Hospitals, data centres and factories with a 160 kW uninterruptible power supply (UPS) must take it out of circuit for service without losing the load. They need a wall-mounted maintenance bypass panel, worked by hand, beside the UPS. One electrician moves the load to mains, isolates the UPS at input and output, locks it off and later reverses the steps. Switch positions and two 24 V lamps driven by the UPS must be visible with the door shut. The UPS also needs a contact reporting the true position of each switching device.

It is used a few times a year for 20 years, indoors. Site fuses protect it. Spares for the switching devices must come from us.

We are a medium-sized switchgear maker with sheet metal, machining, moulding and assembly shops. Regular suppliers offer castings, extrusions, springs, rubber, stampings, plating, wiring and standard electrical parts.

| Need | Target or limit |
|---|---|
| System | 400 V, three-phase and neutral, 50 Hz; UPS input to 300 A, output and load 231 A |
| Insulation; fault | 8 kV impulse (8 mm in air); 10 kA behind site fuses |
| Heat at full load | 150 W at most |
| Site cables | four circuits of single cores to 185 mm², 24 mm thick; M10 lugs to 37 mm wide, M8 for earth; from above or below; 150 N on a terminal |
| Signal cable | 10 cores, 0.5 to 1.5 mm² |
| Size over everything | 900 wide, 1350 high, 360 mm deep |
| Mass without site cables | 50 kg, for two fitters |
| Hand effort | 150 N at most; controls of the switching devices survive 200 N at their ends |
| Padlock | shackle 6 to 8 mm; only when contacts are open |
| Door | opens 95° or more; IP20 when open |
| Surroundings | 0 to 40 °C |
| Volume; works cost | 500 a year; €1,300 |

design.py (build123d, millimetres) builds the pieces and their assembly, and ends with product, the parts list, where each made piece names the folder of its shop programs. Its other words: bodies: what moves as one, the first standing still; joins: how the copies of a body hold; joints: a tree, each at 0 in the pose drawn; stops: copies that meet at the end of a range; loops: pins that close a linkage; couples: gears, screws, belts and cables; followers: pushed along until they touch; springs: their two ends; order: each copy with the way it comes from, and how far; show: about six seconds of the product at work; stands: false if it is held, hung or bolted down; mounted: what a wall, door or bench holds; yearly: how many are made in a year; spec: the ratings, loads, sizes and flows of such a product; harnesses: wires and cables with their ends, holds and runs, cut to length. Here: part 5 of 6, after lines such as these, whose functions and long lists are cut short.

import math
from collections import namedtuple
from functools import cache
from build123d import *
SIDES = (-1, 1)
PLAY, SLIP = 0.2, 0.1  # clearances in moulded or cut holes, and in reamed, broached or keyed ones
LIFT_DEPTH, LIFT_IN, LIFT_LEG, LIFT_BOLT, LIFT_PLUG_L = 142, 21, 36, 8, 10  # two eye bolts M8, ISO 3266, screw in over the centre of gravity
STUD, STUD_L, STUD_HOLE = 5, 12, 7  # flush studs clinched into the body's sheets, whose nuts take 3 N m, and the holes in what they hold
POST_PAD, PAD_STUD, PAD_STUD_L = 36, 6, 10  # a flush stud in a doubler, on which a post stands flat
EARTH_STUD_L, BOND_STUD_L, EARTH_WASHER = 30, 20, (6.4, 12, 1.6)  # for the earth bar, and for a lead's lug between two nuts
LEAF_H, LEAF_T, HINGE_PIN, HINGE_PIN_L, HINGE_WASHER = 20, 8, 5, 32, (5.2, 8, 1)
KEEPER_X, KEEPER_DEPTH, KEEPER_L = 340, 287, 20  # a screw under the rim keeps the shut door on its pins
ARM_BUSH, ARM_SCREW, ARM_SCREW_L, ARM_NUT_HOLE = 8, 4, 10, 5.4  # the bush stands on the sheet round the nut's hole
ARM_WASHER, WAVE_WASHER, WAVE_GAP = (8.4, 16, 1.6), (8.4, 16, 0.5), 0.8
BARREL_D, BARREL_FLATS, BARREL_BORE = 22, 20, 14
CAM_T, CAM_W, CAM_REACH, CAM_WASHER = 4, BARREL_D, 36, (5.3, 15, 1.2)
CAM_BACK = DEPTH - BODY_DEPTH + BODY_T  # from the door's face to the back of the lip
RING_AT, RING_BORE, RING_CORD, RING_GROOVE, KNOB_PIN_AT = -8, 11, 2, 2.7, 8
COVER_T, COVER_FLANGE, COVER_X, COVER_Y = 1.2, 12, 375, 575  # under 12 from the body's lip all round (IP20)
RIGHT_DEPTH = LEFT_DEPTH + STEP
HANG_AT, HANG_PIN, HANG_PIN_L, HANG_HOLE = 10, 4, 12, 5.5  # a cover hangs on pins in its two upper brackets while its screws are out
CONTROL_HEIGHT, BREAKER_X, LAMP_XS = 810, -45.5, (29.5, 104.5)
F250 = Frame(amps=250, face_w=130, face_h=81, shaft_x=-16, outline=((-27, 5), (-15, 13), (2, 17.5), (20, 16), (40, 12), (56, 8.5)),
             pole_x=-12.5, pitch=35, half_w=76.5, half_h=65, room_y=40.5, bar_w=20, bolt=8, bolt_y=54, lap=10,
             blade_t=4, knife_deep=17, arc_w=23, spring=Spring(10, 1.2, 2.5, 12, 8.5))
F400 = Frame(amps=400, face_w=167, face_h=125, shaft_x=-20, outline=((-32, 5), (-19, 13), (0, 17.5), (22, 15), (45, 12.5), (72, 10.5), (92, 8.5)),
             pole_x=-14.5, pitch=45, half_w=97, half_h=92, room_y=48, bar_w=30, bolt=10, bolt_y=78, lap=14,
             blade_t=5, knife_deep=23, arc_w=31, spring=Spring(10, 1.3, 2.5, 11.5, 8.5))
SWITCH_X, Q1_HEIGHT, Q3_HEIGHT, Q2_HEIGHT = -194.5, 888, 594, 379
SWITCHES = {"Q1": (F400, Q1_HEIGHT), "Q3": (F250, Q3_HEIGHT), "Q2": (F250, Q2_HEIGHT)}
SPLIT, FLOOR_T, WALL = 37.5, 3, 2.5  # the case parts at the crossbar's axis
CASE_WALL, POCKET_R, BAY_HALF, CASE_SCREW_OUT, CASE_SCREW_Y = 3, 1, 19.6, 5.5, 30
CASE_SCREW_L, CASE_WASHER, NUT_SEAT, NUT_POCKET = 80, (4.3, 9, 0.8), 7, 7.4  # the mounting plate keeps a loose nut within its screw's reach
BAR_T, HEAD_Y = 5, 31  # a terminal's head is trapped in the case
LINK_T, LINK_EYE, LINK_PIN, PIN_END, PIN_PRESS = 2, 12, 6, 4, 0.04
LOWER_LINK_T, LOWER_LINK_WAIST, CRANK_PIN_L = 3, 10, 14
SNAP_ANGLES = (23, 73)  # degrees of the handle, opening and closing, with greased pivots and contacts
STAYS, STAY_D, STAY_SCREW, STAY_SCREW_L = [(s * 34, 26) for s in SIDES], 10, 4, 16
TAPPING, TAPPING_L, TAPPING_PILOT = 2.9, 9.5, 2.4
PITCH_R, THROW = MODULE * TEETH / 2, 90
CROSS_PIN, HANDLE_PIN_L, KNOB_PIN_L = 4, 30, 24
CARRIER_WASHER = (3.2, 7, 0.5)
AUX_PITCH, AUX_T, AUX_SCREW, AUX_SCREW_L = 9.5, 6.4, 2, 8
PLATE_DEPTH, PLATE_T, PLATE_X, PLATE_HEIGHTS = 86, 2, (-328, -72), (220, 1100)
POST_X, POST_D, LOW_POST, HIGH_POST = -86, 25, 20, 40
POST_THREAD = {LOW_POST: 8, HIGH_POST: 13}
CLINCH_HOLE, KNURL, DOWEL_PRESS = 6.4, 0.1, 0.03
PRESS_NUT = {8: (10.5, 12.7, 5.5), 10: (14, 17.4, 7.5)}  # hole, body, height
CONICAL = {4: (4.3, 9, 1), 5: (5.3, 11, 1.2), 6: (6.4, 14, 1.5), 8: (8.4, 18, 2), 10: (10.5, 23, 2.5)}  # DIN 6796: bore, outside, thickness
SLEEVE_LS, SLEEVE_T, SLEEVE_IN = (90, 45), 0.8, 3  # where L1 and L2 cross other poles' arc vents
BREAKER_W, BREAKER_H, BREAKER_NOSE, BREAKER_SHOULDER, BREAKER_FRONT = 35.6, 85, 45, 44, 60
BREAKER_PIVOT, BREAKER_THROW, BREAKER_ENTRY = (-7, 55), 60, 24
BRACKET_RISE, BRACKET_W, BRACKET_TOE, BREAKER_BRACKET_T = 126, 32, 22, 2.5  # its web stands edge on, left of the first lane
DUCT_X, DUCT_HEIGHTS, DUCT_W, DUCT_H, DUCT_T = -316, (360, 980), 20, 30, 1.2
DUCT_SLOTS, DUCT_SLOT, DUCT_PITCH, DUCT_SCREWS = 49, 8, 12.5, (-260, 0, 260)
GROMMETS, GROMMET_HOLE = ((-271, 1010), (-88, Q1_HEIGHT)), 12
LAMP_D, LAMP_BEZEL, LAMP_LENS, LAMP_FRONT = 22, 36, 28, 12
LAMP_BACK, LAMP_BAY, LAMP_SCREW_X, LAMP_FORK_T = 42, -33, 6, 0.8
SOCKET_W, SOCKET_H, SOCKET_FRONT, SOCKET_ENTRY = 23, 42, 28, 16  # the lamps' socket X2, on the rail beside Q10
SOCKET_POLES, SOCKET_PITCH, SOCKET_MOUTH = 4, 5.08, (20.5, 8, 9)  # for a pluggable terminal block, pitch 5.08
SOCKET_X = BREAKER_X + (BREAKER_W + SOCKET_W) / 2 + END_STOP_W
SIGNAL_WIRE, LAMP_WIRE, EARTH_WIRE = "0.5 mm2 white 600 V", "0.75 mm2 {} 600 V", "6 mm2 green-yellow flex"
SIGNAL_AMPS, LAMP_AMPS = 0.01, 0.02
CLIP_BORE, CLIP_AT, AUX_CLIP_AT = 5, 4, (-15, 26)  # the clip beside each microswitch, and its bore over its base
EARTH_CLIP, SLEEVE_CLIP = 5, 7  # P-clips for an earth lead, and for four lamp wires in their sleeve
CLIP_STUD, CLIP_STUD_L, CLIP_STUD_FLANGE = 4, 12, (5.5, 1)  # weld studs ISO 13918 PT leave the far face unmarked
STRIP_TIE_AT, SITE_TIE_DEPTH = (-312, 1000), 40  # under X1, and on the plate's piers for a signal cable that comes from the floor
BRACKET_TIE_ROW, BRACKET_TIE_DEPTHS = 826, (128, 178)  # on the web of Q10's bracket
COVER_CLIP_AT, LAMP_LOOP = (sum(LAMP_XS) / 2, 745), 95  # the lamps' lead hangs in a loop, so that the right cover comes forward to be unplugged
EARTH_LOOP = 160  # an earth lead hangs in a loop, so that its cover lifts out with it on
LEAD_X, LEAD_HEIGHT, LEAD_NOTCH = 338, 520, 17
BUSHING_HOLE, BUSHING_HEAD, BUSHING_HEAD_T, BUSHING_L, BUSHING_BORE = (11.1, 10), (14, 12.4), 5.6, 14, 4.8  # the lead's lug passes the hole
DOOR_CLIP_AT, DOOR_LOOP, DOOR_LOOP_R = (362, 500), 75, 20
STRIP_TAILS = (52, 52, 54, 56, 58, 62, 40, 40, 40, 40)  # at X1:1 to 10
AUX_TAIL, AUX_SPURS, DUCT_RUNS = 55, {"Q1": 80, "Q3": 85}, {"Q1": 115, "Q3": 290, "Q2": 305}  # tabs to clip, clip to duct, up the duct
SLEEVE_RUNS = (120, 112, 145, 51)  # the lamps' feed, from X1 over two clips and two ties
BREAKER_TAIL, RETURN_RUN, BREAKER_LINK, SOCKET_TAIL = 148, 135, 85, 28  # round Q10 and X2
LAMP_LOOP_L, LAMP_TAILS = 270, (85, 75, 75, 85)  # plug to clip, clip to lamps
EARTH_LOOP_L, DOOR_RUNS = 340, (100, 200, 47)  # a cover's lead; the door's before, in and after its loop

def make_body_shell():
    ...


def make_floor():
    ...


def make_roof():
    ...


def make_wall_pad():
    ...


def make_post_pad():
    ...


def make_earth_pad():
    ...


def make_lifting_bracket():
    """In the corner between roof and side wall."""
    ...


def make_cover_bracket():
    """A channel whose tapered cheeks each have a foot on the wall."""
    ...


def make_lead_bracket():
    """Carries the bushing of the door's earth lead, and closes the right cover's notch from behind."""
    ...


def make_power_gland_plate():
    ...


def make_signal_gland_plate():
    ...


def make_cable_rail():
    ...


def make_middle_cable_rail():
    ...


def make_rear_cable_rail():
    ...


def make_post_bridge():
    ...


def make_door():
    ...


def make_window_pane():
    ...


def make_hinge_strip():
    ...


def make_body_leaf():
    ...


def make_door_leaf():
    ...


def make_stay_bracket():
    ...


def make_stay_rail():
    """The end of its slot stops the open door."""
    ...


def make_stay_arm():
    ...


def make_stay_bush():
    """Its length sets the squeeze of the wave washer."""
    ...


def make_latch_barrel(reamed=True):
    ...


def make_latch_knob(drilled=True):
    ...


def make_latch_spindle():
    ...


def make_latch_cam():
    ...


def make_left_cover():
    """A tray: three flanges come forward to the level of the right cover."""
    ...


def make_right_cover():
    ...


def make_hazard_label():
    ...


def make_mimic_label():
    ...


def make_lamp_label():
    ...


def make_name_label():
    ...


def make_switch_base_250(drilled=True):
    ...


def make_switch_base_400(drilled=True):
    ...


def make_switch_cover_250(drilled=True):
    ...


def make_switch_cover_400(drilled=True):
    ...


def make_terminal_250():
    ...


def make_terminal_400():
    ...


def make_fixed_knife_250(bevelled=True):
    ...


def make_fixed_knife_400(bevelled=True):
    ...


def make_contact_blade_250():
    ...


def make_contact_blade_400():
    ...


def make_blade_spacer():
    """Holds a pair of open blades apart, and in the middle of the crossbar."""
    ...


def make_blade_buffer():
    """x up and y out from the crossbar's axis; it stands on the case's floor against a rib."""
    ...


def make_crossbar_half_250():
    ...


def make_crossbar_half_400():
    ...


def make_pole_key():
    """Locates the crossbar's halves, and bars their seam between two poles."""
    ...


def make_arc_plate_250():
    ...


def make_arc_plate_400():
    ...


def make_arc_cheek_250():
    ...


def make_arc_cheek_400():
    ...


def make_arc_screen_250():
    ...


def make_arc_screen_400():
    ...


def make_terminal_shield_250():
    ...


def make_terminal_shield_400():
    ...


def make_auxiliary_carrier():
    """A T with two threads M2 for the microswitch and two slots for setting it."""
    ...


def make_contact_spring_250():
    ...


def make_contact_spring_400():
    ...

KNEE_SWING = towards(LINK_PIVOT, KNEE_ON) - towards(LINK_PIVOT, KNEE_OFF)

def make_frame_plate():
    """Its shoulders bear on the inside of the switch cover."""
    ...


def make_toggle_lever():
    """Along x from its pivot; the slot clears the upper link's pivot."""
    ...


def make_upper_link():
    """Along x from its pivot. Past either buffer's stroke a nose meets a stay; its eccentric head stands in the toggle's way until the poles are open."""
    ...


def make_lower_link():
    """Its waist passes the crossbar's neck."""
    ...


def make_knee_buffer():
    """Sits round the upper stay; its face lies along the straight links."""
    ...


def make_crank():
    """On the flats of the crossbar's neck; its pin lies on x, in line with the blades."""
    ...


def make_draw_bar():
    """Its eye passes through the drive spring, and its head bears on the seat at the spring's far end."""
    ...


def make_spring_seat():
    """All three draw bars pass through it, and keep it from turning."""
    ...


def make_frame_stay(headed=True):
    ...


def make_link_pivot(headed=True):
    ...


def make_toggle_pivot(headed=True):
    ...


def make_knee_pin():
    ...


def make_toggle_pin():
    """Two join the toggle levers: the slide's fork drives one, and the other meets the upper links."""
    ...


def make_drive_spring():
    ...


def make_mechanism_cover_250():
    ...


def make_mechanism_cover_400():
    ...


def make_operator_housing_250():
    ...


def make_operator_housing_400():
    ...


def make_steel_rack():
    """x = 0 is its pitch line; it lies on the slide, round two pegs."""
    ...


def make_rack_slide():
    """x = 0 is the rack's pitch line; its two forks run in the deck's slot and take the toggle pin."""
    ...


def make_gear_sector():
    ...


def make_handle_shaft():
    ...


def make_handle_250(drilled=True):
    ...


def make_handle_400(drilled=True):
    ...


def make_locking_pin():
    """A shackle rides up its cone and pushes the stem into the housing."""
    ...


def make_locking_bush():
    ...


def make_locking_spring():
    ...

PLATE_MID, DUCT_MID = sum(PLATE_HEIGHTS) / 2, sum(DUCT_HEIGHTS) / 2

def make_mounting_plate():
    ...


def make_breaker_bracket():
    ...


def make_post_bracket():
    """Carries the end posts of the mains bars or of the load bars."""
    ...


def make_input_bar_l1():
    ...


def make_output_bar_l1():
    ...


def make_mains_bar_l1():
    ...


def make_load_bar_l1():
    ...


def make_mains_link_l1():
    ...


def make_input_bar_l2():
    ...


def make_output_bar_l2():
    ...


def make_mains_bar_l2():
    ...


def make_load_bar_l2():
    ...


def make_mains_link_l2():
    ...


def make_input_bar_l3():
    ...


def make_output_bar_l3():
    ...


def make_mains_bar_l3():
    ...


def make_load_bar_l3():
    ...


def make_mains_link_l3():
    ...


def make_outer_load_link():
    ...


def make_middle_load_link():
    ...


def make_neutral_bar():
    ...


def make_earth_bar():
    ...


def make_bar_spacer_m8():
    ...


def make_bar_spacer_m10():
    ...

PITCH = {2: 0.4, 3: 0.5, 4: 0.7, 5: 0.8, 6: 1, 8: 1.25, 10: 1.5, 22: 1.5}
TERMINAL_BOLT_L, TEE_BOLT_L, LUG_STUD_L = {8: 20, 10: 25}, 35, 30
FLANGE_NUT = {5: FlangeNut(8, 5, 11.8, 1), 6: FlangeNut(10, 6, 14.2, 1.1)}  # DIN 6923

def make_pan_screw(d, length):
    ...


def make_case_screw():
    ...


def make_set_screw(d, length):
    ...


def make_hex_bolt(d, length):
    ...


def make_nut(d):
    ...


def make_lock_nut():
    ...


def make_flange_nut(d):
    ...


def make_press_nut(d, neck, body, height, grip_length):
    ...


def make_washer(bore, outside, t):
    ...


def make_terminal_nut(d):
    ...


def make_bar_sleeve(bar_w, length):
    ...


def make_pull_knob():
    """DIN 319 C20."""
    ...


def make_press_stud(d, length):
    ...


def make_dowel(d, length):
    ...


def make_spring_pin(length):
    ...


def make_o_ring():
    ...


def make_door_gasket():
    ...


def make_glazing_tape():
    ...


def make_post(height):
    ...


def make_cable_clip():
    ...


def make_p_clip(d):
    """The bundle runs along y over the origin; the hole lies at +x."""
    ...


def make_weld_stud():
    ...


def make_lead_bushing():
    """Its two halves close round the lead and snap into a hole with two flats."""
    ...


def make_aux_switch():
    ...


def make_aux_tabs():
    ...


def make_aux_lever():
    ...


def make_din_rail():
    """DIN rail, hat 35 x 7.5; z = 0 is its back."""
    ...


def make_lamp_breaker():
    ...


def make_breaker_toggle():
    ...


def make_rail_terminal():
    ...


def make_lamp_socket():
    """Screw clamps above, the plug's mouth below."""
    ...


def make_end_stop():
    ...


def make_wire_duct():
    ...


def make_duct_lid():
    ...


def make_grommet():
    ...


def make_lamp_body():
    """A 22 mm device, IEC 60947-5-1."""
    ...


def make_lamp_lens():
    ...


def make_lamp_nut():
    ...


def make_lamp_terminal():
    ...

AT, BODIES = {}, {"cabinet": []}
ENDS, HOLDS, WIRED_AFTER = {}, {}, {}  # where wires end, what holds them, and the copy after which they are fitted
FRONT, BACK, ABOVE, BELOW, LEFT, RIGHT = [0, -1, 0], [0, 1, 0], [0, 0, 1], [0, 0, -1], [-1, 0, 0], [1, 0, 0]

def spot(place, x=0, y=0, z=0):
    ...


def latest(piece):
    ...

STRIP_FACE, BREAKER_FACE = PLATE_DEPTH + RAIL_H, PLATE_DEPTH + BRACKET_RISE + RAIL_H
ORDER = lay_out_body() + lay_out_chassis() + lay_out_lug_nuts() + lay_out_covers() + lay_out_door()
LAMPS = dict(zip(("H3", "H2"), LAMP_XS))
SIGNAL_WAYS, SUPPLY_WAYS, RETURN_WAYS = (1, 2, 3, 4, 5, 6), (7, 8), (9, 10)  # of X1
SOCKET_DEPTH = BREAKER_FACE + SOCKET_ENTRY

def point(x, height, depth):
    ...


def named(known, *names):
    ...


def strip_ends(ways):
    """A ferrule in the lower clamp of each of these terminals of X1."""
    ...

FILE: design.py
def auxiliary_harness():
    """A pair from each microswitch through its clip, under the crossbar's cam and up the duct; a tie over the duct carries the bundle."""
    lane, axis = PLATE_DEPTH + DUCT_H / 2, PLATE_DEPTH + SPLIT
    holds = {**named(HOLDS, *[f"{q} clip" for q in SWITCHES]), "strip tie": {"tie": "Mounting plate-1", "at": point(*STRIP_TIE_AT, PLATE_DEPTH + CLIP_AT), "along": ABOVE}}
    runs, wires, above = [["strip tie", STRIP_TAILS[n - 1], f"X1:{n}"] for n in SIGNAL_WAYS], [], [point(DUCT_X, DUCT_HEIGHTS[1] - DUCT_W, lane), "strip tie"]
    for k, (q, (f, height)) in enumerate(SWITCHES.items()):
        x, row = SWITCH_X - f.half_w - CLIP_AT, height + AUX_CLIP_AT[0]
        slot = DUCT_MID + round((row - DUCT_MID) / DUCT_PITCH) * DUCT_PITCH
        way_in = [point(x + (DUCT_X + DUCT_W - x) / 3, row - 2, axis), point(DUCT_X + DUCT_W / 2, slot, lane)]
        runs.append([q, AUX_TAIL, f"{q} clip"])
        if q in AUX_SPURS:
            holds[f"{q} branch"] = {"at": point(DUCT_X, slot + DUCT_W, lane), "along": ABOVE}
            runs += [[f"{q} clip", AUX_SPURS[q], *way_in, f"{q} branch"], {"via": [f"{q} branch", DUCT_RUNS[q], *above], "in": "Wire duct-1"}]
            above = [f"{q} branch"]
        else:  # the lowest pair has the duct to itself
            runs.append({"via": [f"{q} clip", DUCT_RUNS[q], way_in[0], point(DUCT_X + DUCT_W, slot, lane), point(DUCT_X, slot, lane), *above], "in": "Wire duct-1"})
        wires += [[f"{q} {pin}", f"X1:{2 * k + n}.1", f"{q}.{pin}", SIGNAL_WIRE, SIGNAL_AMPS] for n, pin in ((1, "COM"), (2, "NO"))]
    return {"name": "Auxiliary contacts", "after": WIRED_AFTER["X1"], "ends": {**strip_ends(SIGNAL_WAYS), **named(ENDS, *SWITCHES)}, "holds": holds, "runs": runs, "wires": wires}


def lamp_feed_harness():
    """From X1 in a sleeve behind the earthed plate, past the bars, and along Q10's bracket. Q10 is fed from below, so that its outlets lie beside those of X2."""
    (x0, h0), (x1, h1) = GROMMETS
    web, seat, clamps = PLATE_X[1] - CLIP_AT, PLATE_DEPTH + BRACKET_RISE, BREAKER_FACE + BREAKER_ENTRY
    low, high = (CONTROL_HEIGHT + s * BREAKER_H / 2 for s in SIDES)
    later = {"by": "ferrule", "row": RIGHT, "after": WIRED_AFTER["Q10"]}
    ends = {**strip_ends(SUPPLY_WAYS + RETURN_WAYS),
            "Q10 in": {"on": "Lamp breaker-1", "at": point(BREAKER_X, low, clamps), "out": BELOW, "pitch": BREAKER_W / 2, **later},
            "Q10 out": {"on": "Lamp breaker-1", "at": point(BREAKER_X, high, clamps), "out": ABOVE, "pitch": BREAKER_W / 2, **later},
            "X2": {"on": "Lamp socket-1", "at": point(SOCKET_X, CONTROL_HEIGHT + SOCKET_H / 2, SOCKET_DEPTH), "out": ABOVE, "pitch": SOCKET_PITCH, **later}}
    holds = {"sleeve end": {"at": point(x0, h0, PLATE_DEPTH + 8), "along": BACK}, **named(HOLDS, "plate clip 1", "plate clip 2"),
             **{f"bracket tie {k + 1}": {"tie": "Breaker bracket-1", "at": point(web, BRACKET_TIE_ROW, depth), "along": FRONT} for k, depth in enumerate(BRACKET_TIE_DEPTHS)},
             "X2 branch": {"at": point(SOCKET_X, high + 12, SOCKET_DEPTH), "along": BELOW}}
    # Where the fitter leads the wires
    to_back = [point(x0, h0, PLATE_DEPTH - 6), point(x0 + 14, h0 - 22, PLATE_DEPTH - 28)]
    to_front = [point(x1 - 6, h1 + 16, PLATE_DEPTH - 20), point(x1, h1, PLATE_DEPTH - 6), point(x1, h1, PLATE_DEPTH + 2), point(web - 3, h1 - CASE_SCREW_Y, PLATE_DEPTH + 22)]
    under = [point(web, CONTROL_HEIGHT - 10, seat - 9), point(BREAKER_X - 16, low - 12, seat - 5), point(BREAKER_X, low - 30, seat + 14)]
    over = [point(PLATE_X[1], high, seat - 9), point(BREAKER_X + 10, high + 36, seat + 4)]
    runs = [*[[f"X1:{n}", STRIP_TAILS[n - 1], "sleeve end"] for n in SUPPLY_WAYS + RETURN_WAYS],
            {"via": ["sleeve end", SLEEVE_RUNS[0], *to_back, "plate clip 1", SLEEVE_RUNS[1], "plate clip 2",
                     SLEEVE_RUNS[2], *to_front, "bracket tie 1", SLEEVE_RUNS[3], "bracket tie 2"], "cover": "grey sleeve"},
            {"via": ["bracket tie 2", BREAKER_TAIL, *under, "Q10 in"], "cover": "ties"}, {"via": ["bracket tie 2", RETURN_RUN, *over, "X2 branch"], "cover": "ties"},
            ["Q10 out", BREAKER_LINK, point((BREAKER_X + SOCKET_X) / 2, high + 38, clamps), "X2 branch"], ["X2 branch", SOCKET_TAIL, "X2"]]
    wires = [wire for k, h in enumerate(LAMPS) for wire in ([f"{h} supply", f"X1:{SUPPLY_WAYS[k]}.1", f"Q10 in.{k + 1}", LAMP_WIRE.format("red"), LAMP_AMPS],
                                                            [f"{h} feed", f"Q10 out.{k + 1}", f"X2.{2 * k + 1}", LAMP_WIRE.format("red"), LAMP_AMPS],
                                                            [f"{h} return", f"X2.{2 * k + 2}", f"X1:{RETURN_WAYS[k]}.1", LAMP_WIRE.format("blue"), LAMP_AMPS])]
    return {"name": "Lamp feed", "after": WIRED_AFTER["X1"], "ends": ends, "holds": holds, "runs": runs, "wires": wires}


def lamp_harness():
    """It comes away with the right cover, and leaves nothing hanging among the bars."""
    x, height = COVER_CLIP_AT
    ends = {"X2": {"on": "Lamp socket-1", "by": f"pluggable {SOCKET_PITCH} {SOCKET_POLES}", "at": point(SOCKET_X, CONTROL_HEIGHT - SOCKET_H / 2, SOCKET_DEPTH), "out": BELOW, "row": RIGHT}}
    runs, wires = [{"via": ["X2", LAMP_LOOP_L, point((SOCKET_X + x) / 2, height - LAMP_LOOP, SOCKET_DEPTH + 11), "cover clip"], "cover": "grey sleeve"}], []
    for k, (h, lamp_x) in enumerate(LAMPS.items()):
        for n, (s, net, colour) in enumerate(((-1, "feed", "red"), (1, "return", "blue")), 1):
            ends[f"{h}:X{n}"] = {"on": f"Lamp terminal-{2 * k + n}", "by": "fork M3", "at": point(lamp_x + s * LAMP_SCREW_X, CONTROL_HEIGHT, RIGHT_DEPTH + LAMP_BAY), "out": BELOW, "row": BACK}
            runs.append(["cover clip", LAMP_TAILS[2 * k + n - 1], f"{h}:X{n}"])
            wires.append([f"{h} {net}", f"X2.{2 * k + n}", f"{h}:X{n}.1", LAMP_WIRE.format(colour), LAMP_AMPS])
    return {"name": "Lamps", "after": WIRED_AFTER["lamps"], "ends": ends, "holds": named(HOLDS, "cover clip"), "runs": runs, "wires": wires}


def cover_earth(side):
    """Bolted to the wall first, and to the cover while that is held in front of the opening."""
    wall, cover = f"{side} wall stud", f"{side} cover stud"
    middle = (Vector(ENDS[wall]["at"]) + Vector(ENDS[cover]["at"])) / 2
    return {"name": f"{side.title()} cover earth", "after": WIRED_AFTER[side], "ends": named(ENDS, wall, cover),
            "runs": [[wall, EARTH_LOOP_L, spot(Pos(middle), z=-EARTH_LOOP), cover]], "wires": [["PE", f"{wall}.1", f"{cover}.1", EARTH_WIRE]]}


def door_earth():
    """Only the loop between bushing and clip flexes; it hangs between cover and door, clear of the body's rim and the gasket."""
    (x, height), r, depth = DOOR_CLIP_AT, DOOR_LOOP_R, RIGHT_DEPTH - COVER_T + BUSHING_HEAD_T + DOOR_LOOP_R
    loop = [point(LEAD_X - 2, LEAD_HEIGHT - r, depth), point(x - 2 * r, height - DOOR_LOOP + r, depth), point(x - r, height - DOOR_LOOP, depth), point(x, height - DOOR_LOOP + r, depth)]
    hung = {"after": latest("Keeper screw")}
    return {"name": "Door earth", "after": WIRED_AFTER["door"],
            "ends": {**named(ENDS, "door wall stud"), "door stud": {**ENDS["door stud"], **hung}}, "holds": {**named(HOLDS, "bushing"), "door clip": {**HOLDS["door clip"], **hung}},
            "runs": [["door wall stud", DOOR_RUNS[0], "bushing", DOOR_RUNS[1], *loop, "door clip", DOOR_RUNS[2], "door stud"]],
            "wires": [["PE", "door wall stud.1", "door stud.1", EARTH_WIRE]]}


HARNESSES = [auxiliary_harness(), lamp_feed_harness(), lamp_harness(), cover_earth("left"), cover_earth("right"), door_earth()]

if __name__ == "__main__":
    assembly = Compound(children=[
        *[place * make_body_shell() for place in AT["Body shell"]],  # Body shell
        *[place * make_floor() for place in AT["Floor"]],  # Floor
        *[place * make_roof() for place in AT["Roof"]],  # Roof
        *[place * make_wall_pad() for place in AT["Wall pad"]],  # Wall pad
        *[place * make_post_pad() for place in AT["Post pad"]],  # Post pad
        *[place * make_earth_pad() for place in AT["Earth pad"]],  # Earth pad
        *[place * make_lifting_bracket() for place in AT["Lifting bracket"]],  # Lifting bracket
        *[place * make_cover_bracket() for place in AT["Cover bracket"]],  # Cover bracket
        *[place * make_lead_bracket() for place in AT["Lead bracket"]],  # Lead bracket
        *[place * make_hinge_strip() for place in AT["Hinge strip"]],  # Hinge strip
        *[place * make_body_leaf() for place in AT["Body leaf"]],  # Body leaf
        *[place * make_power_gland_plate() for place in AT["Power gland plate"]],  # Power gland plate
        *[place * make_signal_gland_plate() for place in AT["Signal gland plate"]],  # Signal gland plate
        *[place * make_cable_rail() for place in AT["Cable rail"]],  # Cable rail
        *[place * make_middle_cable_rail() for place in AT["Middle cable rail"]],  # Middle cable rail
        *[place * make_rear_cable_rail() for place in AT["Rear cable rail"]],  # Rear cable rail
        *[place * make_door() for place in AT["Door"]],  # Door
        *[place * make_door_leaf() for place in AT["Door leaf"]],  # Door leaf
        *[place * make_stay_bracket() for place in AT["Stay bracket"]],  # Stay bracket
        *[place * make_stay_rail() for place in AT["Stay rail"]],  # Stay rail
        *[place * make_stay_arm() for place in AT["Stay arm"]],  # Stay arm
        *[place * make_stay_bush() for place in AT["Stay bush"]],  # Stay bush
        *[place * make_window_pane() for place in AT["Window pane"]],  # Window pane
        *[place * make_latch_barrel() for place in AT["Latch barrel"]],  # Latch barrel
        *[place * make_latch_knob() for place in AT["Latch knob"]],  # Latch knob
        *[place * make_latch_spindle() for place in AT["Latch spindle"]],  # Latch spindle
        *[place * make_latch_cam() for place in AT["Latch cam"]],  # Latch cam
        *[place * make_left_cover() for place in AT["Left cover"]],  # Left cover
        *[place * make_right_cover() for place in AT["Right cover"]],  # Right cover
        *[place * make_hazard_label() for place in AT["Hazard label"]],  # Hazard label
        *[place * make_mimic_label() for place in AT["Mimic label"]],  # Mimic label
        *[place * make_lamp_label() for place in AT["Lamp label"]],  # Lamp label
        *[place * make_name_label() for place in AT["Name label"]],  # Name label
        *[place * make_switch_base_250() for place in AT["Switch base 250"]],  # Switch base 250
        *[place * make_switch_cover_250() for place in AT["Switch cover 250"]],  # Switch cover 250
        *[place * make_terminal_250() for place in AT["Terminal 250"]],  # Terminal 250
        *[place * make_crossbar_half_250() for place in AT["Crossbar half 250"]],  # Crossbar half 250
        *[place * make_terminal_shield_250() for place in AT["Terminal shield 250"]],  # Terminal shield 250
        *[place * make_operator_housing_250() for place in AT["Operator housing 250"]],  # Operator housing 250
        *[place * make_handle_250() for place in AT["Handle 250"]],  # Handle 250
        *[place * make_switch_base_400() for place in AT["Switch base 400"]],  # Switch base 400
        *[place * make_switch_cover_400() for place in AT["Switch cover 400"]],  # Switch cover 400
        *[place * make_terminal_400() for place in AT["Terminal 400"]],  # Terminal 400
        *[place * make_crossbar_half_400() for place in AT["Crossbar half 400"]],  # Crossbar half 400
        *[place * make_terminal_shield_400() for place in AT["Terminal shield 400"]],  # Terminal shield 400
        *[place * make_operator_housing_400() for place in AT["Operator housing 400"]],  # Operator housing 400
        *[place * make_handle_400() for place in AT["Handle 400"]],  # Handle 400
        *[place * make_fixed_knife_250() for place in AT["Fixed knife 250"]],  # Fixed knife 250
        *[place * make_fixed_knife_400() for place in AT["Fixed knife 400"]],  # Fixed knife 400
        *[place * make_contact_blade_250() for place in AT["Contact blade 250"]],  # Contact blade 250
        *[place * make_contact_blade_400() for place in AT["Contact blade 400"]],  # Contact blade 400

        *[place * make_contact_spring_250() for place in AT["Contact spring 250"]],  # Contact spring 250
        *[place * make_contact_spring_400() for place in AT["Contact spring 400"]],  # Contact spring 400
        *[place * make_blade_spacer() for place in AT["Blade spacer"]],  # Blade spacer
        *[place * make_pole_key() for place in AT["Pole key"]],  # Pole key
        *[place * make_toggle_lever() for place in AT["Toggle lever"]],  # Toggle lever
        *[place * make_crank() for place in AT["Crank"]],  # Crank
        *[place * make_frame_plate() for place in AT["Frame plate"]],  # Frame plate
        *[place * make_upper_link() for place in AT["Upper link"]],  # Upper link
        *[place * make_lower_link() for place in AT["Lower link"]],  # Lower link
        *[place * make_frame_stay() for place in AT["Frame stay"]],  # Frame stay
        *[place * make_link_pivot() for place in AT["Link pivot"]],  # Link pivot
        *[place * make_toggle_pivot() for place in AT["Toggle pivot"]],  # Toggle pivot
        *[place * make_knee_pin() for place in AT["Knee pin"]],  # Knee pin
        *[place * make_toggle_pin() for place in AT["Toggle pin"]],  # Toggle pin
        *[place * make_drive_spring() for place in AT["Drive spring"]],  # Drive spring
        *[place * make_draw_bar() for place in AT["Draw bar"]],  # Draw bar
        *[place * make_spring_seat() for place in AT["Spring seat"]],  # Spring seat
        *[place * make_blade_buffer() for place in AT["Blade buffer"]],  # Blade buffer
        *[place * make_knee_buffer() for place in AT["Knee buffer"]],  # Knee buffer
        *[place * make_auxiliary_carrier() for place in AT["Auxiliary carrier"]],  # Auxiliary carrier
        *[place * make_mechanism_cover_250() for place in AT["Mechanism cover 250"]],  # Mechanism cover 250
        *[place * make_mechanism_cover_400() for place in AT["Mechanism cover 400"]],  # Mechanism cover 400
        *[place * make_arc_plate_250() for place in AT["Arc plate 250"]],  # Arc plate 250
        *[place * make_arc_plate_400() for place in AT["Arc plate 400"]],  # Arc plate 400
        *[place * make_arc_cheek_250() for place in AT["Arc cheek 250"]],  # Arc cheek 250
        *[place * make_arc_cheek_400() for place in AT["Arc cheek 400"]],  # Arc cheek 400
        *[place * make_arc_screen_250() for place in AT["Arc screen 250"]],  # Arc screen 250
        *[place * make_arc_screen_400() for place in AT["Arc screen 400"]],  # Arc screen 400
        *[place * make_rack_slide() for place in AT["Rack slide"]],  # Rack slide
        *[place * make_steel_rack() for place in AT["Steel rack"]],  # Steel rack
        *[place * make_gear_sector() for place in AT["Gear sector"]],  # Gear sector
        *[place * make_handle_shaft() for place in AT["Handle shaft"]],  # Handle shaft
        *[place * make_locking_pin() for place in AT["Locking pin"]],  # Locking pin
        *[place * make_locking_bush() for place in AT["Locking bush"]],  # Locking bush
        *[place * make_locking_spring() for place in AT["Locking spring"]],  # Locking spring
        *[place * make_mounting_plate() for place in AT["Mounting plate"]],  # Mounting plate
        *[place * make_breaker_bracket() for place in AT["Breaker bracket"]],  # Breaker bracket
        *[place * make_post_bracket() for place in AT["Post bracket"]],  # Post bracket
        *[place * make_post_bridge() for place in AT["Post bridge"]],  # Post bridge
        *[place * make_input_bar_l1() for place in AT["Input bar L1"]],  # Input bar L1
        *[place * make_input_bar_l2() for place in AT["Input bar L2"]],  # Input bar L2
        *[place * make_input_bar_l3() for place in AT["Input bar L3"]],  # Input bar L3
        *[place * make_output_bar_l1() for place in AT["Output bar L1"]],  # Output bar L1
        *[place * make_output_bar_l2() for place in AT["Output bar L2"]],  # Output bar L2
        *[place * make_output_bar_l3() for place in AT["Output bar L3"]],  # Output bar L3
        *[place * make_mains_bar_l1() for place in AT["Mains bar L1"]],  # Mains bar L1
        *[place * make_mains_bar_l2() for place in AT["Mains bar L2"]],  # Mains bar L2
        *[place * make_mains_bar_l3() for place in AT["Mains bar L3"]],  # Mains bar L3
        *[place * make_load_bar_l1() for place in AT["Load bar L1"]],  # Load bar L1
        *[place * make_load_bar_l2() for place in AT["Load bar L2"]],  # Load bar L2
        *[place * make_load_bar_l3() for place in AT["Load bar L3"]],  # Load bar L3
        *[place * make_mains_link_l1() for place in AT["Mains link L1"]],  # Mains link L1
        *[place * make_mains_link_l2() for place in AT["Mains link L2"]],  # Mains link L2
        *[place * make_mains_link_l3() for place in AT["Mains link L3"]],  # Mains link L3
        *[place * make_outer_load_link() for place in AT["Outer load link"]],  # Outer load link
        *[place * make_middle_load_link() for place in AT["Middle load link"]],  # Middle load link
        *[place * make_neutral_bar() for place in AT["Neutral bar"]],  # Neutral bar
        *[place * make_earth_bar() for place in AT["Earth bar"]],  # Earth bar
        *[place * make_bar_spacer_m8() for place in AT["Bar spacer M8"]],  # Bar spacer M8
        *[place * make_bar_spacer_m10() for place in AT["Bar spacer M10"]],  # Bar spacer M10
        *[place * make_press_stud(STUD, STUD_L) for place in AT["Clinch stud"]],  # Clinch stud
        *[place * make_flange_nut(STUD) for place in AT["Flange nut M5"]],  # Flange nut M5
        *[place * make_press_stud(PAD_STUD, EARTH_STUD_L) for place in AT["Earth stud"]],  # Earth stud
        *[place * make_flange_nut(PAD_STUD) for place in AT["Flange nut"]],  # Flange nut
        *[place * make_press_stud(HANG_PIN, HANG_PIN_L) for place in AT["Hanging pin"]],  # Hanging pin
        *[place * make_pull_knob() for place in AT["Pull knob"]],  # Pull knob
        *[place * make_press_stud(PAD_STUD, PAD_STUD_L) for place in AT["Pad stud"]],  # Pad stud
        *[place * make_press_stud(PAD_STUD, BOND_STUD_L) for place in AT["Bonding stud"]],  # Bonding stud
        *[place * make_pan_screw(6, BOND_STUD_L) for place in AT["Cover earth stud"]],  # Cover earth stud
        *[place * make_washer(*EARTH_WASHER) for place in AT["Earth washer"]],  # Earth washer
        *[place * make_nut(6) for place in AT["Earth nut"]],  # Earth nut
        *[place * make_press_nut(5, CLINCH_HOLE, 8.7, 2, 0.9) for place in AT["Clinch nut"]],  # Clinch nut
        *[place * make_pan_screw(5, 8) for place in AT["Panel screw"]],  # Panel screw
        *[place * make_pan_screw(5, 12) for place in AT["Switch screw"]],  # Switch screw
        *[place * make_pan_screw(6, 8) for place in AT["Insulator screw"]],  # Insulator screw
        *[place * make_pan_screw(6, 14) for place in AT["Bar screw"]],  # Bar screw
        *[place * make_case_screw() for place in AT["Case screw"]],  # Case screw
        *[place * make_washer(*CASE_WASHER) for place in AT["Case washer"]],  # Case washer
        *[place * make_lock_nut() for place in AT["Case nut"]],  # Case nut
        *[place * make_pan_screw(TAPPING, TAPPING_L) for place in AT["Shield screw"]],  # Shield screw
        *[place * make_pan_screw(TAPPING, TAPPING_L) for place in AT["Housing screw"]],  # Housing screw
        *[place * make_pan_screw(STAY_SCREW, STAY_SCREW_L) for place in AT["Frame screw"]],  # Frame screw
        *[place * make_set_screw(LIFT_BOLT, LIFT_PLUG_L) for place in AT["Blanking screw"]],  # Blanking screw
        *[place * make_set_screw(5, KEEPER_L) for place in AT["Keeper screw"]],  # Keeper screw
        *[place * make_pan_screw(AUX_SCREW, AUX_SCREW_L) for place in AT["Auxiliary screw"]],  # Auxiliary screw
        *[place * make_pan_screw(TAPPING, TAPPING_L) for place in AT["Carrier screw"]],  # Carrier screw
        *[place * make_washer(*CARRIER_WASHER) for place in AT["Carrier washer"]],  # Carrier washer
        *[place * make_dowel(HINGE_PIN, HINGE_PIN_L) for place in AT["Hinge pin"]],  # Hinge pin
        *[place * make_washer(*HINGE_WASHER) for place in AT["Hinge washer"]],  # Hinge washer
        *[place * make_washer(*WAVE_WASHER) for place in AT["Wave washer"]],  # Wave washer
        *[place * make_washer(*ARM_WASHER) for place in AT["Friction washer"]],  # Friction washer
        *[place * make_pan_screw(ARM_SCREW, ARM_SCREW_L) for place in AT["Stay screw"]],  # Stay screw
        *[place * make_press_nut(ARM_SCREW, ARM_NUT_HOLE, 7.9, 2, 0.9) for place in AT["Clinch nut M4"]],  # Clinch nut M4
        *[place * make_dowel(LINK_PIN, CRANK_PIN_L) for place in AT["Crank pin"]],  # Crank pin
        *[place * make_spring_pin(HANDLE_PIN_L) for place in AT["Handle pin"]],  # Handle pin
        *[place * make_spring_pin(KNOB_PIN_L) for place in AT["Knob pin"]],  # Knob pin
        *[place * make_nut(BARREL_D) for place in AT["Latch nut"]],  # Latch nut
        *[place * make_o_ring() for place in AT["Latch O-ring"]],  # Latch O-ring
        *[place * make_washer(*CAM_WASHER) for place in AT["Cam washer"]],  # Cam washer
        *[place * make_door_gasket() for place in AT["Door gasket"]],  # Door gasket
        *[place * make_glazing_tape() for place in AT["Glazing tape"]],  # Glazing tape
        *[place * make_washer(*CONICAL[4]) for place in AT["Conical washer M4"]],  # Conical washer M4
        *[place * make_washer(*CONICAL[5]) for place in AT["Conical washer M5"]],  # Conical washer M5
        *[place * make_washer(*CONICAL[6]) for place in AT["Conical washer M6"]],  # Conical washer M6
        *[place * make_washer(*CONICAL[8]) for place in AT["Conical washer M8"]],  # Conical washer M8
        *[place * make_press_nut(8, PRESS_NUT[8][0] + KNURL, *PRESS_NUT[8][1:], 3) for place in AT["Press nut M8"]],  # Press nut M8
        *[place * make_press_stud(8, LUG_STUD_L) for place in AT["Lug stud M8"]],  # Lug stud M8
        *[place * make_nut(8) for place in AT["Lug nut M8"]],  # Lug nut M8
        *[place * make_hex_bolt(8, TERMINAL_BOLT_L[8]) for place in AT["Terminal bolt M8"]],  # Terminal bolt M8
        *[place * make_hex_bolt(8, TEE_BOLT_L) for place in AT["Tee bolt M8"]],  # Tee bolt M8
        *[place * make_washer(*CONICAL[10]) for place in AT["Conical washer M10"]],  # Conical washer M10
        *[place * make_terminal_nut(8) for place in AT["Terminal nut M8"]],  # Terminal nut M8
        *[place * make_terminal_nut(10) for place in AT["Terminal nut M10"]],  # Terminal nut M10
        *[place * make_press_stud(10, LUG_STUD_L) for place in AT["Lug stud M10"]],  # Lug stud M10
        *[place * make_nut(10) for place in AT["Lug nut M10"]],  # Lug nut M10
        *[place * make_hex_bolt(10, TERMINAL_BOLT_L[10]) for place in AT["Terminal bolt M10"]],  # Terminal bolt M10
        *[place * make_hex_bolt(10, TEE_BOLT_L) for place in AT["Tee bolt M10"]],  # Tee bolt M10
        *[place * make_post(LOW_POST) for place in AT["Busbar insulator 20"]],  # Busbar insulator 20
        *[place * make_post(HIGH_POST) for place in AT["Busbar insulator 40"]],  # Busbar insulator 40
        *[place * make_bar_sleeve(F250.bar_w, SLEEVE_LS[0]) for place in AT["Bar sleeve 20"]],  # Bar sleeve 20
        *[place * make_bar_sleeve(F250.bar_w, SLEEVE_LS[1]) for place in AT["Short bar sleeve 20"]],  # Short bar sleeve 20
        *[place * make_bar_sleeve(F400.bar_w, SLEEVE_LS[0]) for place in AT["Bar sleeve 30"]],  # Bar sleeve 30
        *[place * make_bar_sleeve(F400.bar_w, SLEEVE_LS[1]) for place in AT["Short bar sleeve 30"]],  # Short bar sleeve 30
        *[place * make_cable_clip() for place in AT["Cable clip"]],  # Cable clip
        *[place * make_p_clip(EARTH_CLIP) for place in AT["P-clip 5"]],  # P-clip 5
        *[place * make_p_clip(SLEEVE_CLIP) for place in AT["P-clip 7"]],  # P-clip 7
        *[place * make_weld_stud() for place in AT["Steel weld stud"]],  # Steel weld stud
        *[place * make_weld_stud() for place in AT["Aluminium weld stud"]],  # Aluminium weld stud
        *[place * make_washer(*CASE_WASHER) for place in AT["Clip washer"]],  # Clip washer
        *[place * make_lock_nut() for place in AT["Clip nut"]],  # Clip nut
        *[place * make_lead_bushing() for place in AT["Lead bushing"]],  # Lead bushing
        *[place * make_aux_switch() for place in AT["Auxiliary switch"]],  # Auxiliary switch
        *[place * make_aux_tabs() for place in AT["Auxiliary terminals"]],  # Auxiliary terminals
        *[place * make_aux_lever() for place in AT["Auxiliary lever"]],  # Auxiliary lever
        *[place * make_din_rail() for place in AT["DIN rail"]],  # DIN rail
        *[place * make_lamp_breaker() for place in AT["Lamp breaker"]],  # Lamp breaker
        *[place * make_breaker_toggle() for place in AT["Breaker toggle"]],  # Breaker toggle
        *[place * make_rail_terminal() for place in AT["Rail terminal"]],  # Rail terminal
        *[place * make_end_stop() for place in AT["End stop"]],  # End stop
        *[place * make_wire_duct() for place in AT["Wire duct"]],  # Wire duct
        *[place * make_duct_lid() for place in AT["Duct lid"]],  # Duct lid
        *[place * make_grommet() for place in AT["Grommet"]],  # Grommet
        *[place * make_lamp_body() for place in AT["Lamp body"]],  # Lamp body
        *[place * make_lamp_lens() for place in AT["Lamp lens"]],  # Lamp lens
        *[place * make_lamp_terminal() for place in AT["Lamp terminal"]],  # Lamp terminal
        *[place * make_lamp_nut() for place in AT["Lamp nut"]],  # Lamp nut
        *[place * make_lamp_socket() for place in AT["Lamp socket"]],  # Lamp socket
    ])


# ---------------------------------------------------------------- the product

STEEL, MILD, TURNED, GALVANISED = "steel DC01", "mild steel S235", "free-cutting steel 11SMnPb30", "galvanised steel DX51D"
CARBON, SPRING, ALUMINIUM, COPPER, BRASS = "steel C45", "spring steel", "aluminium 5052-H32", "copper ETP", "brass C360"
STRUCTURAL, ALLOY, NYLON, BMC, FIBRE, URETHANE = "structural steel S355", "alloy steel 42CrMo4", "PA6-GF30 V0", "BMC", "vulcanised fibre", "rubber PU"
BLACK, GREY, ZINC, PHOSPHATED = "#38383e paint", "#464646 paint", "zinc steel", "blackened steel"
KNOB, CASE, CROSSBAR, RED = "#44444a plastic", "dark grey plastic", "#8a4a2a plastic", "#b04a3c plastic"
MICROSWITCH = "subminiature microswitch with lever, roller, 20 x 10, 5 A, tab 2.8"
BREAKER = "circuit breaker 2-pole C2 400 V"
LAMP = "signal lamp 22 mm with 36 mm bezel, LED, 24 V AC/DC 0.5 W, green, screw terminals"


def thread(male, d, z0, z1, x=0):
    return {"male": male, "d": d, "pitch": PITCH[d], "from": [x, 0, z0], "to": [x, 0, z1]}


def bought(name, material, finish, grams, *threads):
    return {"bought": name, "material": material, "finish": finish, "grams": grams, **({"threads": list(threads)} if threads else {})}


def insulator(height, grams):
    deep = POST_THREAD[height]
    return bought(f"busbar insulator {height} high M6, 25 across", "BMC with brass inserts", "red plastic", grams, thread(False, 6, 0, deep), thread(False, 6, height, height - deep))


MADE = {
    "Body shell": (STEEL, BLACK),
    "Floor": (STEEL, BLACK),
    "Roof": (STEEL, BLACK),
    "Wall pad": (STEEL, BLACK),
    "Cover bracket": (STEEL, BLACK),
    "Body leaf": (MILD, BLACK),
    "Power gland plate": (ALUMINIUM, BLACK),
    "Signal gland plate": (ALUMINIUM, BLACK),
    "Cable rail": (ALUMINIUM, "aluminium"),
    "Door": (STEEL, BLACK),
    "Door leaf": (MILD, BLACK),
    "Window pane": ("PC", "clear"),
    "Latch barrel": (NYLON, KNOB),
    "Latch knob": (NYLON, KNOB),
    "Latch spindle": (TURNED, ZINC),
    "Latch cam": (STRUCTURAL, ZINC),
    "Left cover": (ALUMINIUM, GREY),
    "Right cover": (ALUMINIUM, GREY),
    "Hazard label": ("PET", "white plastic"),
    "Mimic label": ("PET", "#505054 plastic"),
    "Lamp label": ("PET", "#505054 plastic"),
    "Name label": ("PET", "#3c3c3e plastic"),
    "Switch base 250": (BMC, CASE),
    "Switch cover 250": (BMC, CASE),
    "Terminal 250": (COPPER, "silver"),
    "Crossbar half 250": (BMC, CROSSBAR),
    "Terminal shield 250": ("PC V0", "clear"),
    "Operator housing 250": (NYLON, "#55585a plastic"),
    "Handle 250": (NYLON, "#626466 plastic"),
    "Switch base 400": (BMC, CASE),
    "Switch cover 400": (BMC, CASE),
    "Terminal 400": (COPPER, "silver"),
    "Crossbar half 400": (BMC, CROSSBAR),
    "Terminal shield 400": ("PC V0", "clear"),
    "Operator housing 400": (NYLON, "#55585a plastic"),
    "Handle 400": (NYLON, "#626466 plastic"),
    "Fixed knife 250": (COPPER, "silver"),
    "Contact blade 250": (COPPER, "silver"),
    "Contact spring 250": (SPRING, "steel"),
    "Blade spacer": (BRASS, "brass"),
    "Pole key": (FIBRE, RED),
    "Toggle lever": (CARBON, ZINC),
    "Crank": (CARBON, ZINC),
    "Frame plate": (STRUCTURAL, ZINC),
    "Upper link": (CARBON, PHOSPHATED),
    "Lower link": (ALLOY, PHOSPHATED),
    "Frame stay": (STRUCTURAL, PHOSPHATED),
    "Link pivot": (MILD, PHOSPHATED),
    "Toggle pivot": (MILD, PHOSPHATED),
    "Knee pin": (ALLOY, PHOSPHATED),
    "Toggle pin": (ALLOY, PHOSPHATED),
    "Drive spring": (SPRING, "steel"),
    "Mechanism cover 250": (NYLON, CASE),
    "Mechanism cover 400": (NYLON, CASE),
    "Arc plate 250": (STEEL, "nickel"),
    "Arc cheek 250": (FIBRE, RED),
    "Rack slide": (NYLON, "white plastic"),
    "Steel rack": (CARBON, ZINC),
    "Gear sector": (CARBON, ZINC),
    "Handle shaft": (TURNED, ZINC),
    "Locking pin": (TURNED, ZINC),
    "Locking bush": (BRASS, "brass"),
    "Locking spring": (SPRING, "steel"),
    "Mounting plate": (ALUMINIUM, "aluminium"),
    "Breaker bracket": (GALVANISED, ZINC),
    "Input bar L1": (COPPER, "tin"),
    "Input bar L2": (COPPER, "tin"),
    "Input bar L3": (COPPER, "tin"),
    "Output bar L1": (COPPER, "tin"),
    "Output bar L2": (COPPER, "tin"),
    "Output bar L3": (COPPER, "tin"),
    "Mains bar L1": (COPPER, "tin"),
    "Mains bar L2": (COPPER, "tin"),
    "Mains bar L3": (COPPER, "tin"),
    "Load bar L1": (COPPER, "tin"),
    "Load bar L2": (COPPER, "tin"),
    "Load bar L3": (COPPER, "tin"),
    "Mains link L1": (COPPER, "tin"),
    "Mains link L2": (COPPER, "tin"),
    "Mains link L3": (COPPER, "tin"),
    "Outer load link": (COPPER, "tin"),
    "Middle load link": (COPPER, "tin"),
    "Neutral bar": (COPPER, "tin"),
    "Earth bar": (COPPER, "tin"),
    "Bar spacer M8": (COPPER, "tin"),
    "Bar spacer M10": (COPPER, "tin"),
    "Lifting bracket": (MILD, BLACK),
    "Hinge strip": (MILD, BLACK),
    "Post pad": (MILD, BLACK),
    "Post bracket": (ALUMINIUM, "aluminium"),
    "Draw bar": (ALLOY, PHOSPHATED),
    "Fixed knife 400": (COPPER, "silver"),
    "Contact blade 400": (COPPER, "silver"),
    "Contact spring 400": (SPRING, "steel"),
    "Arc plate 400": (STEEL, "nickel"),
    "Arc cheek 400": (FIBRE, RED),
    "Arc screen 250": (FIBRE, RED),
    "Arc screen 400": (FIBRE, RED),
    "Spring seat": (ALLOY, PHOSPHATED),
    "Blade buffer": (URETHANE, "#c8963c rubber"),
    "Knee buffer": (URETHANE, "#c8963c rubber"),
    "Auxiliary carrier": (GALVANISED, ZINC),
    "Stay bracket": (STEEL, BLACK),
    "Stay rail": (STEEL, BLACK),
    "Stay arm": (STEEL, ZINC),
    "Stay bush": (BRASS, "brass"),
    "Middle cable rail": (ALUMINIUM, "aluminium"),
    "Rear cable rail": (ALUMINIUM, "aluminium"),
    "Post bridge": (ALUMINIUM, "aluminium"),
    "Earth pad": (STEEL, BLACK),
    "Lead bracket": (STEEL, BLACK),
}
BOUGHT = {
    "Clinch stud": {"bought": f"STUD M{STUD}x{STUD_L}"},
    "Flange nut M5": bought("serrated flange nut M5, class 8, zinc plated, DIN 6923", "steel", ZINC, 2.1, thread(False, 5, 0, FLANGE_NUT[5].height)),
    "Earth stud": {"bought": f"STUD M{PAD_STUD}x{EARTH_STUD_L}"},
    "Flange nut": bought("serrated flange nut M6, class 8, zinc plated, DIN 6923", "steel", ZINC, 3.8, thread(False, 6, 0, FLANGE_NUT[6].height)),
    "Hanging pin": {"bought": f"STUD M{HANG_PIN}x{HANG_PIN_L}"},
    "Pull knob": bought("ball knob DIN 319 C20, M5, black", "phenolic plastic", "polished black plastic", 5.5, thread(False, 5, 0, 9.1)),
    "Pad stud": {"bought": f"STUD M{PAD_STUD}x{PAD_STUD_L}"},
    "Bonding stud": {"bought": f"STUD M{PAD_STUD}x{BOND_STUD_L}"},
    "Cover earth stud": {"bought": f"ISO7045 M6x{BOND_STUD_L}"},
    "Earth washer": {"bought": "ISO7089 M6"},
    "Earth nut": {"bought": "ISO4032 M6"},
    "Clinch nut": {"bought": "CLINCH M5"},
    "Panel screw": {"bought": "ISO7045 M5x8"},
    "Switch screw": {"bought": "ISO7045 M5x12"},
    "Insulator screw": {"bought": "ISO7045 M6x8"},
    "Bar screw": {"bought": "ISO7045 M6x14"},
    "Case screw": {"bought": f"ISO4762 M4x{CASE_SCREW_L}"},
    "Case washer": {"bought": "ISO7089 M4"},
    "Case nut": {"bought": "ISO10511 M4"},
    "Shield screw": {"bought": f"TAPPING {TAPPING}x{TAPPING_L}"},
    "Housing screw": {"bought": f"TAPPING {TAPPING}x{TAPPING_L}"},
    "Frame screw": {"bought": f"ISO7045 M{STAY_SCREW}x{STAY_SCREW_L}"},
    "Blanking screw": {"bought": f"ISO4026 M{LIFT_BOLT}x{LIFT_PLUG_L}"},
    "Keeper screw": {"bought": f"ISO4026 M5x{KEEPER_L}"},
    "Auxiliary screw": {"bought": f"ISO7045 M{AUX_SCREW}x{AUX_SCREW_L}"},
    "Carrier screw": {"bought": f"TAPPING {TAPPING}x{TAPPING_L}"},
    "Carrier washer": {"bought": "ISO7089 M3"},
    "Hinge pin": {"bought": f"ISO2338 {HINGE_PIN}x{HINGE_PIN_L}"},
    "Hinge washer": bought("brass hinge washer 5.2 x 8 x 1", "brass", "brass", 0.25),
    "Wave washer": {"bought": f"DIN137 M{ARM_BUSH}"},
    "Friction washer": {"bought": f"NYLON M{ARM_BUSH}"},
    "Stay screw": {"bought": f"ISO7045 M{ARM_SCREW}x{ARM_SCREW_L}"},
    "Clinch nut M4": {"bought": f"CLINCH M{ARM_SCREW}"},
    "Crank pin": {"bought": f"ISO2338 {LINK_PIN}x{CRANK_PIN_L}"},
    "Handle pin": bought("slotted spring pin ISO 8752 4 x 30, heavy duty, 11.24 kN", SPRING, "blackened steel", 1.8),
    "Knob pin": bought("slotted spring pin ISO 8752 4 x 24, heavy duty, 11.24 kN", SPRING, "blackened steel", 1.4),
    "Latch nut": bought("thin panel nut M22x1.5, hexagon 27, 3 thick, brass", "brass", "nickel", 7, thread(False, BARREL_D, 0, 3)),
    "Latch O-ring": {"bought": f"ORING {RING_BORE}x{RING_CORD}"},
    "Cam washer": bought("large washer ISO 7093 M5, 5.3 x 15 x 1.2", "steel", ZINC, 1.4),
    "Door gasket": bought("self-adhesive soft polyurethane foam gasket 10 x 6", "foam", "black rubber", 45),
    "Glazing tape": bought("double-sided acrylic foam glazing tape 12 x 1", "foam", "black rubber", 30),
    "Conical washer M4": bought("conical washer DIN 6796 M4, drawn flat", SPRING, ZINC, 0.4),
    "Conical washer M5": bought("conical washer DIN 6796 M5, drawn flat", SPRING, ZINC, 0.7),
    "Conical washer M6": bought("conical washer DIN 6796 M6, drawn flat", SPRING, ZINC, 1.4),
    "Conical washer M8": bought("conical washer DIN 6796 M8, drawn flat", SPRING, ZINC, 3.1),
    "Press nut M8": bought("knurled press-in nut M8", "steel", ZINC, 4.2, thread(False, 8, -3, PRESS_NUT[8][2])),
    "Lug stud M8": bought("knurled press-in terminal stud M8 x 30, class 8.8", "steel", ZINC, 13, thread(True, 8, BAR_T, LUG_STUD_L)),
    "Lug nut M8": {"bought": "ISO4032 M8"},
    "Terminal bolt M8": {"bought": "ISO4017 M8x20"},
    "Tee bolt M8": {"bought": "ISO4017 M8x35"},
    "Conical washer M10": bought("conical washer DIN 6796 M10, drawn flat", SPRING, ZINC, 6.5),
    "Terminal nut M8": bought("knurled press-in flange nut M8, flange 18", "steel", ZINC, 7, thread(False, 8, -3, PRESS_NUT[8][2])),
    "Terminal nut M10": bought("knurled press-in flange nut M10, flange 23", "steel", ZINC, 14.5, thread(False, 10, -3, PRESS_NUT[10][2])),
    "Lug stud M10": bought("knurled press-in terminal stud M10 x 30, class 8.8", "steel", ZINC, 22, thread(True, 10, BAR_T, LUG_STUD_L)),
    "Lug nut M10": {"bought": "ISO4032 M10"},
    "Terminal bolt M10": {"bought": "ISO4017 M10x25"},
    "Tee bolt M10": {"bought": "ISO4017 M10x35"},
    "Busbar insulator 20": insulator(LOW_POST, 17),
    "Busbar insulator 40": insulator(HIGH_POST, 32),
    "Bar sleeve 20": bought("heat-shrink busbar sleeve 1 kV for 20 x 5, 90 long", "polyolefin", "black plastic", 4.5),
    "Short bar sleeve 20": bought("heat-shrink busbar sleeve 1 kV for 20 x 5, 45 long", "polyolefin", "black plastic", 2.3),
    "Bar sleeve 30": bought("heat-shrink busbar sleeve 1 kV for 30 x 5, 90 long", "polyolefin", "black plastic", 6),
    "Short bar sleeve 30": bought("heat-shrink busbar sleeve 1 kV for 30 x 5, 45 long", "polyolefin", "black plastic", 3),
    "Cable clip": bought("self-adhesive nylon cable clamp for 5 mm", "pa6", "black plastic", 0.5),
    "P-clip 5": {**bought("nylon P-clip 5 mm, 10 wide, M4, black", "pa6", "black plastic", 0.6), "flexible": True},
    "P-clip 7": {**bought("nylon P-clip 7 mm, 10 wide, M4, black", "pa6", "black plastic", 0.7), "flexible": True},
    "Steel weld stud": bought("weld stud M4 x 12, ISO 13918 PT, steel 4.8, copper plated", MILD, "copper plated steel", 1.04, thread(True, CLIP_STUD, 2, CLIP_STUD_L)),
    "Aluminium weld stud": bought("weld stud M4 x 12, ISO 13918 PT, AlMg3", ALUMINIUM, "aluminium", 0.36, thread(True, CLIP_STUD, 2, CLIP_STUD_L)),
    "Clip washer": {"bought": "ISO7089 M4"},
    "Clip nut": {"bought": "ISO10511 M4"},
    "Lead bushing": bought("strain relief bushing, hole 11.1 x 10, round cord 4.8", "pa6", "black plastic", 1.2),
    "Auxiliary switch": bought(MICROSWITCH, "pbt", "black plastic", 1.3),
    "Auxiliary terminals": bought(MICROSWITCH, "brass", "silver-plated", 0.29),
    "Auxiliary lever": bought(MICROSWITCH, "stainless steel 301", "stainless steel", 0.25),
    "DIN rail": bought("DIN rail 35 x 7.5, slotted, 85 long", GALVANISED, ZINC, 28),
    "Lamp breaker": bought(BREAKER, NYLON, "white plastic", 130),
    "Breaker toggle": bought(BREAKER, NYLON, "#707474 plastic", 6),
    "Rail terminal": bought("screw terminal block for 35 mm rail, 5.2 wide, 2.5 mm2, 24 A", NYLON, "light grey plastic", 7.3),
    "End stop": bought("screw end clip for 35 mm rail, 8 wide", NYLON, "grey plastic", 9),
    "Wire duct": bought("slotted wiring duct 20 x 30", "PVC", "grey plastic", 54),
    "Duct lid": {**bought("lid for wiring duct 20", "PVC", "grey plastic", 24), "flexible": True},
    "Grommet": {**bought("nylon snap-in grommet for a 12 mm hole, 2 mm panel", "pa6", "black plastic", 0.4), "flexible": True},
    "Lamp body": bought(LAMP, "pa6", "#1e3a2c plastic", 13, thread(True, LAMP_D, 0, -27), thread(False, LAMP_D, LAMP_FRONT / 2, 1.5),
                        *[thread(False, 3, LAMP_BAY, LAMP_BAY + 6, s * LAMP_SCREW_X) for s in SIDES]),
    "Lamp lens": bought(LAMP, "pc", "#62bd96 plastic", 3.6, thread(True, LAMP_D, LAMP_FRONT / 2, 2)),
    "Lamp terminal": bought(LAMP, "steel", ZINC, 1.2, thread(True, 3, 0, 5)),
    "Lamp nut": bought(LAMP, "pa6", "black plastic", 2, thread(False, LAMP_D, 0, 5)),
    "Lamp socket": bought("4-pole header with screw clamps for 35 mm rail, pitch 5.08, 320 V 12 A", "PA6 V0", "green plastic", 14),
}
PIECES = {name: {"folder": name.lower().replace(" ", "_"), "material": material, "finish": finish} for name, (material, finish) in MADE.items()}
PIECES["Latch barrel"]["threads"] = [thread(True, BARREL_D, 0, PLAY - CAM_BACK)]
for riveted in ("Frame stay", "Link pivot", "Toggle pivot"):
    PIECES[riveted]["set"] = True


def switching(q, on):
    """The hand winds the drive spring; near the end of the turn the knee snaps over."""
    return [{"move": {q: SNAP_ANGLES[on], f"{q} knee": round(KNEE_SWING * (not on), 3)}, "seconds": 0.6},
            {"move": {q: THROW * on, f"{q} knee": round(KNEE_SWING * on, 3)}, "seconds": 0.15}]
